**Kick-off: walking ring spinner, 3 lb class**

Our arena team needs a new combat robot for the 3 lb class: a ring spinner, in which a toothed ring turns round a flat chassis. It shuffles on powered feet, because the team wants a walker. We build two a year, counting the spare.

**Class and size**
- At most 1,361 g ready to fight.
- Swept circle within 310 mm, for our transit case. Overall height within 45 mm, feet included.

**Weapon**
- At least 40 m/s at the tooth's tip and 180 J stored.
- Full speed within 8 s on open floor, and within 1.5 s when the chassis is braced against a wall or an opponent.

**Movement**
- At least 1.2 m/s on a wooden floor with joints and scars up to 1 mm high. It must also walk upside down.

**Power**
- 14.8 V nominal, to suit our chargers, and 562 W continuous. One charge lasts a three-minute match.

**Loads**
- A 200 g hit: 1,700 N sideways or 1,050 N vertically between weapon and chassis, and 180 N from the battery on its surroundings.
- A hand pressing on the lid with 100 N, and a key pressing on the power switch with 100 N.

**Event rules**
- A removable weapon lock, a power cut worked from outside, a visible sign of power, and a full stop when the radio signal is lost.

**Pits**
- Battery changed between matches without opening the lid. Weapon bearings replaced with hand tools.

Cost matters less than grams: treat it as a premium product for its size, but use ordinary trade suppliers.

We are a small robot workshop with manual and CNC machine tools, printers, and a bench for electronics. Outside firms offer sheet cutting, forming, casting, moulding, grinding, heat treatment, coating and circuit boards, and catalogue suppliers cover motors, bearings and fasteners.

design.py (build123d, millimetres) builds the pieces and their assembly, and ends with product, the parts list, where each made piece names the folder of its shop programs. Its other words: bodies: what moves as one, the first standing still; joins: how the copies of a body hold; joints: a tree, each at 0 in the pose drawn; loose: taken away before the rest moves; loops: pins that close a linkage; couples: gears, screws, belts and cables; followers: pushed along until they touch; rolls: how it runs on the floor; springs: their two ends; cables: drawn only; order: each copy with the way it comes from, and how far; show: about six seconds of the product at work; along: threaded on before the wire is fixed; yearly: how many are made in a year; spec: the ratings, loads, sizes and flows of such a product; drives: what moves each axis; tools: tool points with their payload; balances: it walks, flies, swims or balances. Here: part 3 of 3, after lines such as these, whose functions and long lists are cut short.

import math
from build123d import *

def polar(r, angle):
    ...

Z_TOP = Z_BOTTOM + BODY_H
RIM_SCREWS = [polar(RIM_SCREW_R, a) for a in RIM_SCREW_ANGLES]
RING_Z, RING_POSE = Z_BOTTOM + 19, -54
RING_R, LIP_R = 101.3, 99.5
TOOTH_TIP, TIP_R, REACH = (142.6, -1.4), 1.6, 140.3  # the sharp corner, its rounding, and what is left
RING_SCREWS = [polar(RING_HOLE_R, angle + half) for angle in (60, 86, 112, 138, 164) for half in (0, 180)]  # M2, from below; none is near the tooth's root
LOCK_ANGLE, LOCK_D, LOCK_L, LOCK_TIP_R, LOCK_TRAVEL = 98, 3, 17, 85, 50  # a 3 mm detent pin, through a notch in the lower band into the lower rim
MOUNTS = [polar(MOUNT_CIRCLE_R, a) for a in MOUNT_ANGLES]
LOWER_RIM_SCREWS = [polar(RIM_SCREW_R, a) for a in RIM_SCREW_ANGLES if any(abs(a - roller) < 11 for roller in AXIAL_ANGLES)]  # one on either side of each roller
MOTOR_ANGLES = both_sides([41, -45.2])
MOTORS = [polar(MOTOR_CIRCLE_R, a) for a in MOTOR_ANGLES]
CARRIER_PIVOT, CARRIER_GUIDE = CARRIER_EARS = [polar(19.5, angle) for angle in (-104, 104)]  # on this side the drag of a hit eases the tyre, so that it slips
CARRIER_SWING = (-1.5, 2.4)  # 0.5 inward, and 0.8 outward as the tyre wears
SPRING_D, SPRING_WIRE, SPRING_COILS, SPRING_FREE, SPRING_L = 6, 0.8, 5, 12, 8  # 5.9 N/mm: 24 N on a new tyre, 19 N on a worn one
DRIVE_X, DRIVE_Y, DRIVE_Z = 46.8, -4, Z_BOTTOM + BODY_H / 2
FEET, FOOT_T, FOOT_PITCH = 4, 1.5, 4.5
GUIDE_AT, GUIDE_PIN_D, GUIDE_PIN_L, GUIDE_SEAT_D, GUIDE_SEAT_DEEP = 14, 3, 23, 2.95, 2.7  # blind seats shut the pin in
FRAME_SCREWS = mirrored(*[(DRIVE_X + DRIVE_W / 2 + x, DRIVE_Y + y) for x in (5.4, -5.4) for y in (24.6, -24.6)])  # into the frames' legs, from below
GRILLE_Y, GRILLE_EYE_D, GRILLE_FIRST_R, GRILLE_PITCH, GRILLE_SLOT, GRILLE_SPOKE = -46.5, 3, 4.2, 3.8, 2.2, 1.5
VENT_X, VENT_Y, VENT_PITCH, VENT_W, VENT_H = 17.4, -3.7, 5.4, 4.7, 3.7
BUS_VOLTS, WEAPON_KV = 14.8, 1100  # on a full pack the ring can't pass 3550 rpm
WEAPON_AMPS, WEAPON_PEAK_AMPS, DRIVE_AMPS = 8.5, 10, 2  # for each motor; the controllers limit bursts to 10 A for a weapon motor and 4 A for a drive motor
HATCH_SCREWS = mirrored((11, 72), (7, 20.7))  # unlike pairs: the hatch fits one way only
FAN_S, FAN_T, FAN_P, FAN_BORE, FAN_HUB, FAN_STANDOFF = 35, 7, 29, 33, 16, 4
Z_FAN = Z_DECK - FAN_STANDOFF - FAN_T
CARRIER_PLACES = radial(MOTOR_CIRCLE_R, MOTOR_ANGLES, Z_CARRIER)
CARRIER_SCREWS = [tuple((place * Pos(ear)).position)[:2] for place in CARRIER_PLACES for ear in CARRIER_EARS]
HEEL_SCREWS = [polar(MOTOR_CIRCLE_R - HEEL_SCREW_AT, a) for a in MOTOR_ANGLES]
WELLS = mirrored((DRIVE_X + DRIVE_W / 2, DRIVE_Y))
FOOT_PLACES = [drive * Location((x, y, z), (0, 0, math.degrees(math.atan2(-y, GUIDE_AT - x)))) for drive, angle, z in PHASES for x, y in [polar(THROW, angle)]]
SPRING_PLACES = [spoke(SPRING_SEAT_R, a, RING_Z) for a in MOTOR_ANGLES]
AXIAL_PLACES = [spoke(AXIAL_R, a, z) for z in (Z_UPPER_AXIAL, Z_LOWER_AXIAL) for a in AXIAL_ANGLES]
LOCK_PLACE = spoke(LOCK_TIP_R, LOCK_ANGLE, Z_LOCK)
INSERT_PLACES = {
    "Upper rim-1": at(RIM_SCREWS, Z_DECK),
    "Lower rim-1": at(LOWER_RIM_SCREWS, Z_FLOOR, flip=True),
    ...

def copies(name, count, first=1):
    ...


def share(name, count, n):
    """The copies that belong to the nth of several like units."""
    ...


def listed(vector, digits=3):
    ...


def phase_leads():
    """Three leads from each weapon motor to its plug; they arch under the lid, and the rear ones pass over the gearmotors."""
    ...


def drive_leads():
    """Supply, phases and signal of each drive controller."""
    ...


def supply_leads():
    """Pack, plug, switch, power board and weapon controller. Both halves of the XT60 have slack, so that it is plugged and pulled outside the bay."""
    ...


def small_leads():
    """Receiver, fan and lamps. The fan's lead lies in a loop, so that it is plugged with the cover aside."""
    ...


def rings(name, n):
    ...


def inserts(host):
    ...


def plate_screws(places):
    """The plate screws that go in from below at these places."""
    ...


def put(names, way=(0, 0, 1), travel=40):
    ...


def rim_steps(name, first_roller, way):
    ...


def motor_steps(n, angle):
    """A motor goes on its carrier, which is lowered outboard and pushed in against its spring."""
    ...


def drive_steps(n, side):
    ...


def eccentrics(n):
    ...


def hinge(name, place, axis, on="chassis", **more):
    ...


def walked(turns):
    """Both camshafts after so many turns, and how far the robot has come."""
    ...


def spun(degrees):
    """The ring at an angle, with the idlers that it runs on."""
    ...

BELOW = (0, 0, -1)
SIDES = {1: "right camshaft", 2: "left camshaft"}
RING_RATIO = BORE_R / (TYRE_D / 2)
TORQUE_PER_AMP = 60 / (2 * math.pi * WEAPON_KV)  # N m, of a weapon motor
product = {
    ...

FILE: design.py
    "joins": [
        *[[name, host, "press"] for host in INSERT_PLACES for name in inserts(host)],
        *[[name, "Core-1", "press"] for name in copies("Stack insert", 4)],
        *[[f"Motor tyre-{n}", f"Weapon motor bell-{n}", "glue"] for n in range(1, 5)],
        *[[pin, f"{block}-{n}", "press"] for n in SIDES for pin in [*share("Cross pin", 4, n), f"Guide pin-{n}"] for block in ("Inner block", "Outer block")],
        *[[f"End bearing outer ring-{n}", f"Outer block-{n}", "press"] for n in SIDES],
        *[[f"Cam bearing inner ring-{k}", eccentric, "press"] for k, eccentric in enumerate(eccentrics(1) + eccentrics(2), 1)],
        *[[f"Cam bearing outer ring-{k}", f"Spiked foot-{k}", "press"] for k in range(1, 2 * FEET + 1)],
        # Receiver and drive controllers sit on double-sided tape, and the pads are self-adhesive
        *[[name, "Core-1", "glue"] for name in ["Receiver-1", *copies("Drive controller", 2), *copies("Lamp", 2)]],
        # Plugs go in by hand and are held by their sprung pins
        ["Battery plug-1", "Battery socket-1", "press"],
        *[[plug, socket, "press"] for plug, socket in zip(copies("Motor plug", 6), ["Weapon controller-1"] * 4 + copies("Drive controller", 2))],
        ["Battery pad-1", "Battery hatch-1", "glue"],
        ["Battery pad-2", "Top plate-1", "glue"],
    ],
    "joints": [
        {"name": "lock", "type": "slide", "on": "chassis", "moves": "lock", "at": listed(LOCK_PLACE.position), "axis": listed(LOCK_PLACE.z_axis.direction, 5), "range": [0, LOCK_TRAVEL], "loose": True},
        hinge("ring", (0, 0, RING_Z), BELOW, after={"lock": LOCK_TRAVEL}),
        *[hinge(name, (*well, DRIVE_Z), (-1, 0, 0)) for name, well in zip(SIDES.values(), WELLS)],
        *[hinge(f"foot {k + 1}", place.position, (-1, 0, 0), on=SIDES[k // FEET + 1]) for k, place in enumerate(FOOT_PLACES)],
        *[hinge(f"carrier {n}", (place * Pos(CARRIER_PIVOT)).position, BELOW, range=list(CARRIER_SWING)) for n, place in enumerate(CARRIER_PLACES, 1)],
        *[hinge(f"motor {n}", (x, y, RING_Z), BELOW, on=f"carrier {n}") for n, (x, y) in enumerate(MOTORS, 1)],
        *[hinge(f"radial roller {n}", (x, y, RING_Z), BELOW) for n, (x, y) in enumerate(MOUNTS, 1)],
        *[hinge(f"axial roller {n}", place.position, place.z_axis.direction) for n, place in enumerate(AXIAL_PLACES, 1)],
        hinge("fan", (0, GRILLE_Y, Z_FAN + FAN_T / 2), (0, 0, 1)),
    ],
    "loops": [{"between": [f"foot {k}", "chassis"], "type": "slot", "at": [round(place.position.X, 3), DRIVE_Y + GUIDE_AT, DRIVE_Z], "axis": [1, 0, 0], "along": listed(place.x_axis.direction, 5)}
              for k, place in enumerate(FOOT_PLACES, 1)],
    "followers": [{"joint": f"carrier {n}", "between": [f"Motor tyre-{n}", "Tooth ring-1"], "toward": 1} for n in range(1, 5)],
    "springs": [{"copy": f"Carrier spring-{n}", "from": ["chassis", listed(place.position)], "to": [f"carrier {n}", listed((place * Pos(0, 0, SPRING_L)).position)]} for n, place in enumerate(SPRING_PLACES, 1)],
    "couples": [  # the tyres run inside the ring's bore, so they turn the same way as the ring
        *[{"follows": f"motor {n}", "drive": "ring", "friction": True, "between": [f"Motor tyre-{n}", "Tooth ring-1"], "ratio": round(RING_RATIO, 2)} for n in range(1, 5)],
    ],
    "drives": [
        # Four motors share the ring. The feet hold only some 0.3 N m against it, so the controller ramps it up at 0.25 N m (1.4 A a motor, 6 s);
        # the full torque is for a start with the chassis against a wall or the opponent. All four drive it, and one is named
        {"joint": "ring", "by": ["Weapon motor stator-1", "Weapon motor bell-1"], "rated": round(4 * WEAPON_AMPS * TORQUE_PER_AMP * RING_RATIO, 1), "peak": round(4 * WEAPON_PEAK_AMPS * TORQUE_PER_AMP * RING_RATIO, 1), "speed": 3000 * 6},
        # A turn of a camshaft is four steps, 16 mm in all: 1.4 m/s, and 14 N of push a side
        *[{"joint": name, "by": [f"Gearbox-{n}", f"Gearmotor shaft-{n}"], "rated": 0.035, "peak": 0.07, "speed": 5400 * 6} for n, name in SIDES.items()],
        {"joint": "fan", "by": ["Fan frame-1", "Fan rotor-1"], "rated": 0.0003, "peak": 0.0006, "speed": 9000 * 6},
    ],
    "tools": [{"on": "Tooth ring-1", "at": [*listed(polar(REACH, RING_POSE), 1), RING_Z], "payload_kg": 0}],
    "rolls": {"along": [0, 1, 0], "wheels": []},
    "balances": True,

    # Bus, 14.8 V, 38 A and 48 A in bursts: pack (63 A) > XT60 > screw switch in the plus lead, the stop for all drives > 40 A fuse on the power board, 16 AWG.
    #   The controllers limit the current by their shunts and cut off at 3.3 V a cell; the pack is charged and balanced outside the robot.
    #   A match of 3 minutes takes about 10 A on average (ring 4.5, twelve spin-ups 2.5, feet 3): 0.5 Ah of the 0.68 Ah that the pack gives.
    #   Weapon motors, 4 x 10 A at most: one channel each of the four-in-one controller, three 20 AWG phases and an MR30 plug; it brakes the ring electrically.
    #   Drive motors, 2 x 4 A at most: a reversible controller each, 22 AWG supply with an XT30 plug, three 24 AWG phases and an MR30 plug. All motors are sensorless.
    # 5 V, 0.2 A, from the power board's converter: receiver and fan, by keyed JST PH plugs. One lamp shows each rail.
    # Signals: the receiver commands the three controllers; its aerial stands under the plastic cover. Without a signal all motors stop.
    # Each signal lead is a twisted pair with its return, drawn as one, and the plugs on the power board aren't drawn
    "cables": [*supply_leads(), *phase_leads(), *drive_leads(), *small_leads()],
    "order": [  # every thread but the switch's goes in with medium thread locker, and the mounts with a weak one; it isn't listed as a join
        {"put": ["Bottom plate-1"]},
        {"group": "lower rim", "steps": rim_steps("Lower rim-1", 9, -1)},
        put("@lower rim"),
        put(plate_screws(LOWER_RIM_SCREWS), BELOW, 10),
        {"group": "core", "steps": [{"put": ["Core-1"]}, put(inserts("Core-1")[len(CARRIER_SCREWS):], BELOW, 10), put(inserts("Core-1")[:len(CARRIER_SCREWS)] + copies("Stack insert", 4))]},
        put("@core"),
        put(plate_screws(HEEL_SCREWS), BELOW, 10),
        put(copies("Skid", 2), BELOW, 10),
        put(copies("Skid screw", 2), BELOW, 10),
        put(copies("Roller axle", 12)),
        put(copies("Axle screw", 12), BELOW, 10),
        put("Power board-1"),
        put(copies("Stack spacer", 4)),
        put("Weapon controller-1"),
        put(copies("Stack screw", 4)),
        put(copies("Drive controller", 2)),
        put("Receiver-1"),
        put(["Power switch-1", "Switch screw-1"]),
        *[{"put": [name], "path": [[0, 0, -7], [0, 7, 0], [0, 0, 25]]} for name in copies("Lamp", 2)],
        *[step for n, side in ((1, 1), (2, -1)) for step in ({"group": f"drive {n}", "steps": drive_steps(n, side)}, put(f"@drive {n}"))],
        *[step for name in ("Right wheel frame-1", "Left wheel frame-1") for step in ({"group": name[:-2], "steps": [{"put": [name]}, put(inserts(name), BELOW, 10)]}, put(f"@{name[:-2]}"))],
        put(plate_screws(FRAME_SCREWS), BELOW, 10),
        *[step for n, angle in enumerate(MOTOR_ANGLES, 1) for step in motor_steps(n, angle)],
        put(copies("Carrier bush", 8)),
        put(copies("Carrier screw", 8)),
        put(copies("Motor plug", 6), travel=20),
        *[put(rings("Radial", n), travel=20) for n in range(1, 13)],
        put(copies("Roller shim", 12), travel=15),
        # The bands are set true to the steel's rim before their screws are tightened; the tyres' chamfers then swing the carriers in as the ring comes down
        {"group": "ring", "steps": [{"put": ["Upper band-1"]}, *[put(name, BELOW, 20) for name in ("Cushion ring-2", "Tooth ring-1", "Cushion ring-1", "Lower band-1")],
                                    put(copies("Ring screw", len(RING_SCREWS)), BELOW, 20)]},
        put("@ring"),
        put("Weapon lock-1", LOCK_PLACE.z_axis.direction, 30),
        put("Switch guide-1", travel=20),
        {"group": "cover", "steps": [{"put": ["Cover-1"]}, put(inserts("Cover-1"), BELOW, 10), put(["Fan frame-1", "Fan rotor-1"], BELOW, 10), put(copies("Fan screw", 4), BELOW, 15)]},
        put("@cover", travel=20),
        {"group": "lid", "steps": [*rim_steps("Upper rim-1", 1, 1), put("Top plate-1", travel=10), put(copies("Plate screw", len(RIM_SCREWS)), travel=10), put("Battery pad-2", BELOW, 15)]},
        put("@lid", travel=20),
        put(copies("Flanged mount", 12), travel=20),
        put("Battery-1", BELOW),
        {"group": "plug", "steps": [{"put": ["Battery socket-1"]}, put("Battery plug-1", (1, 0, 0), 15)]},
        put("@plug", BELOW, 25),
        {"group": "hatch", "steps": [{"put": ["Battery hatch-1"]}, put("Battery pad-1", travel=10)]},
        put("@hatch", BELOW, 10),
        put(plate_screws(HATCH_SCREWS), BELOW, 10),
    ],
    "show": [
        {"move": {"lock": LOCK_TRAVEL}, "seconds": 0.6},
        {"move": {**spun(360), "fan": 720}, "seconds": 1.2},
        {"move": {**spun(1440), **walked(5), "fan": 2160}, "seconds": 2, "steady": True},
        {"move": {**spun(2520), **walked(0), "fan": 3600}, "seconds": 2, "steady": True},
        {"move": {**spun(2880), "fan": 4320}, "seconds": 1},
    ],
    "spec": {"grams": 1361, "volts": BUS_VOLTS, "watts": round(BUS_VOLTS * (4 * WEAPON_AMPS + 2 * DRIVE_AMPS)),
             "loads": [{"on": "Tooth ring-1", "newtons": 1700, "way": [0, 1, 0], "at": [0, -RING_R, RING_Z]},  # a hit of 200 g, through the rollers and on the pack
                       {"on": "Tooth ring-1", "newtons": 1050, "way": BELOW, "at": [0, 0, RING_Z]},
                       *[{"on": "Battery-1", "newtons": 180, "way": way} for way in ([0, -1, 0], [0, 0, 1])],
                       {"on": "Cover-1", "newtons": 100, "way": BELOW, "at": [0, VENT_Y, Z_TOP]},  # a hand
                       {"on": "Power switch-1", "newtons": 100, "way": BELOW}]},  # the key's push
}
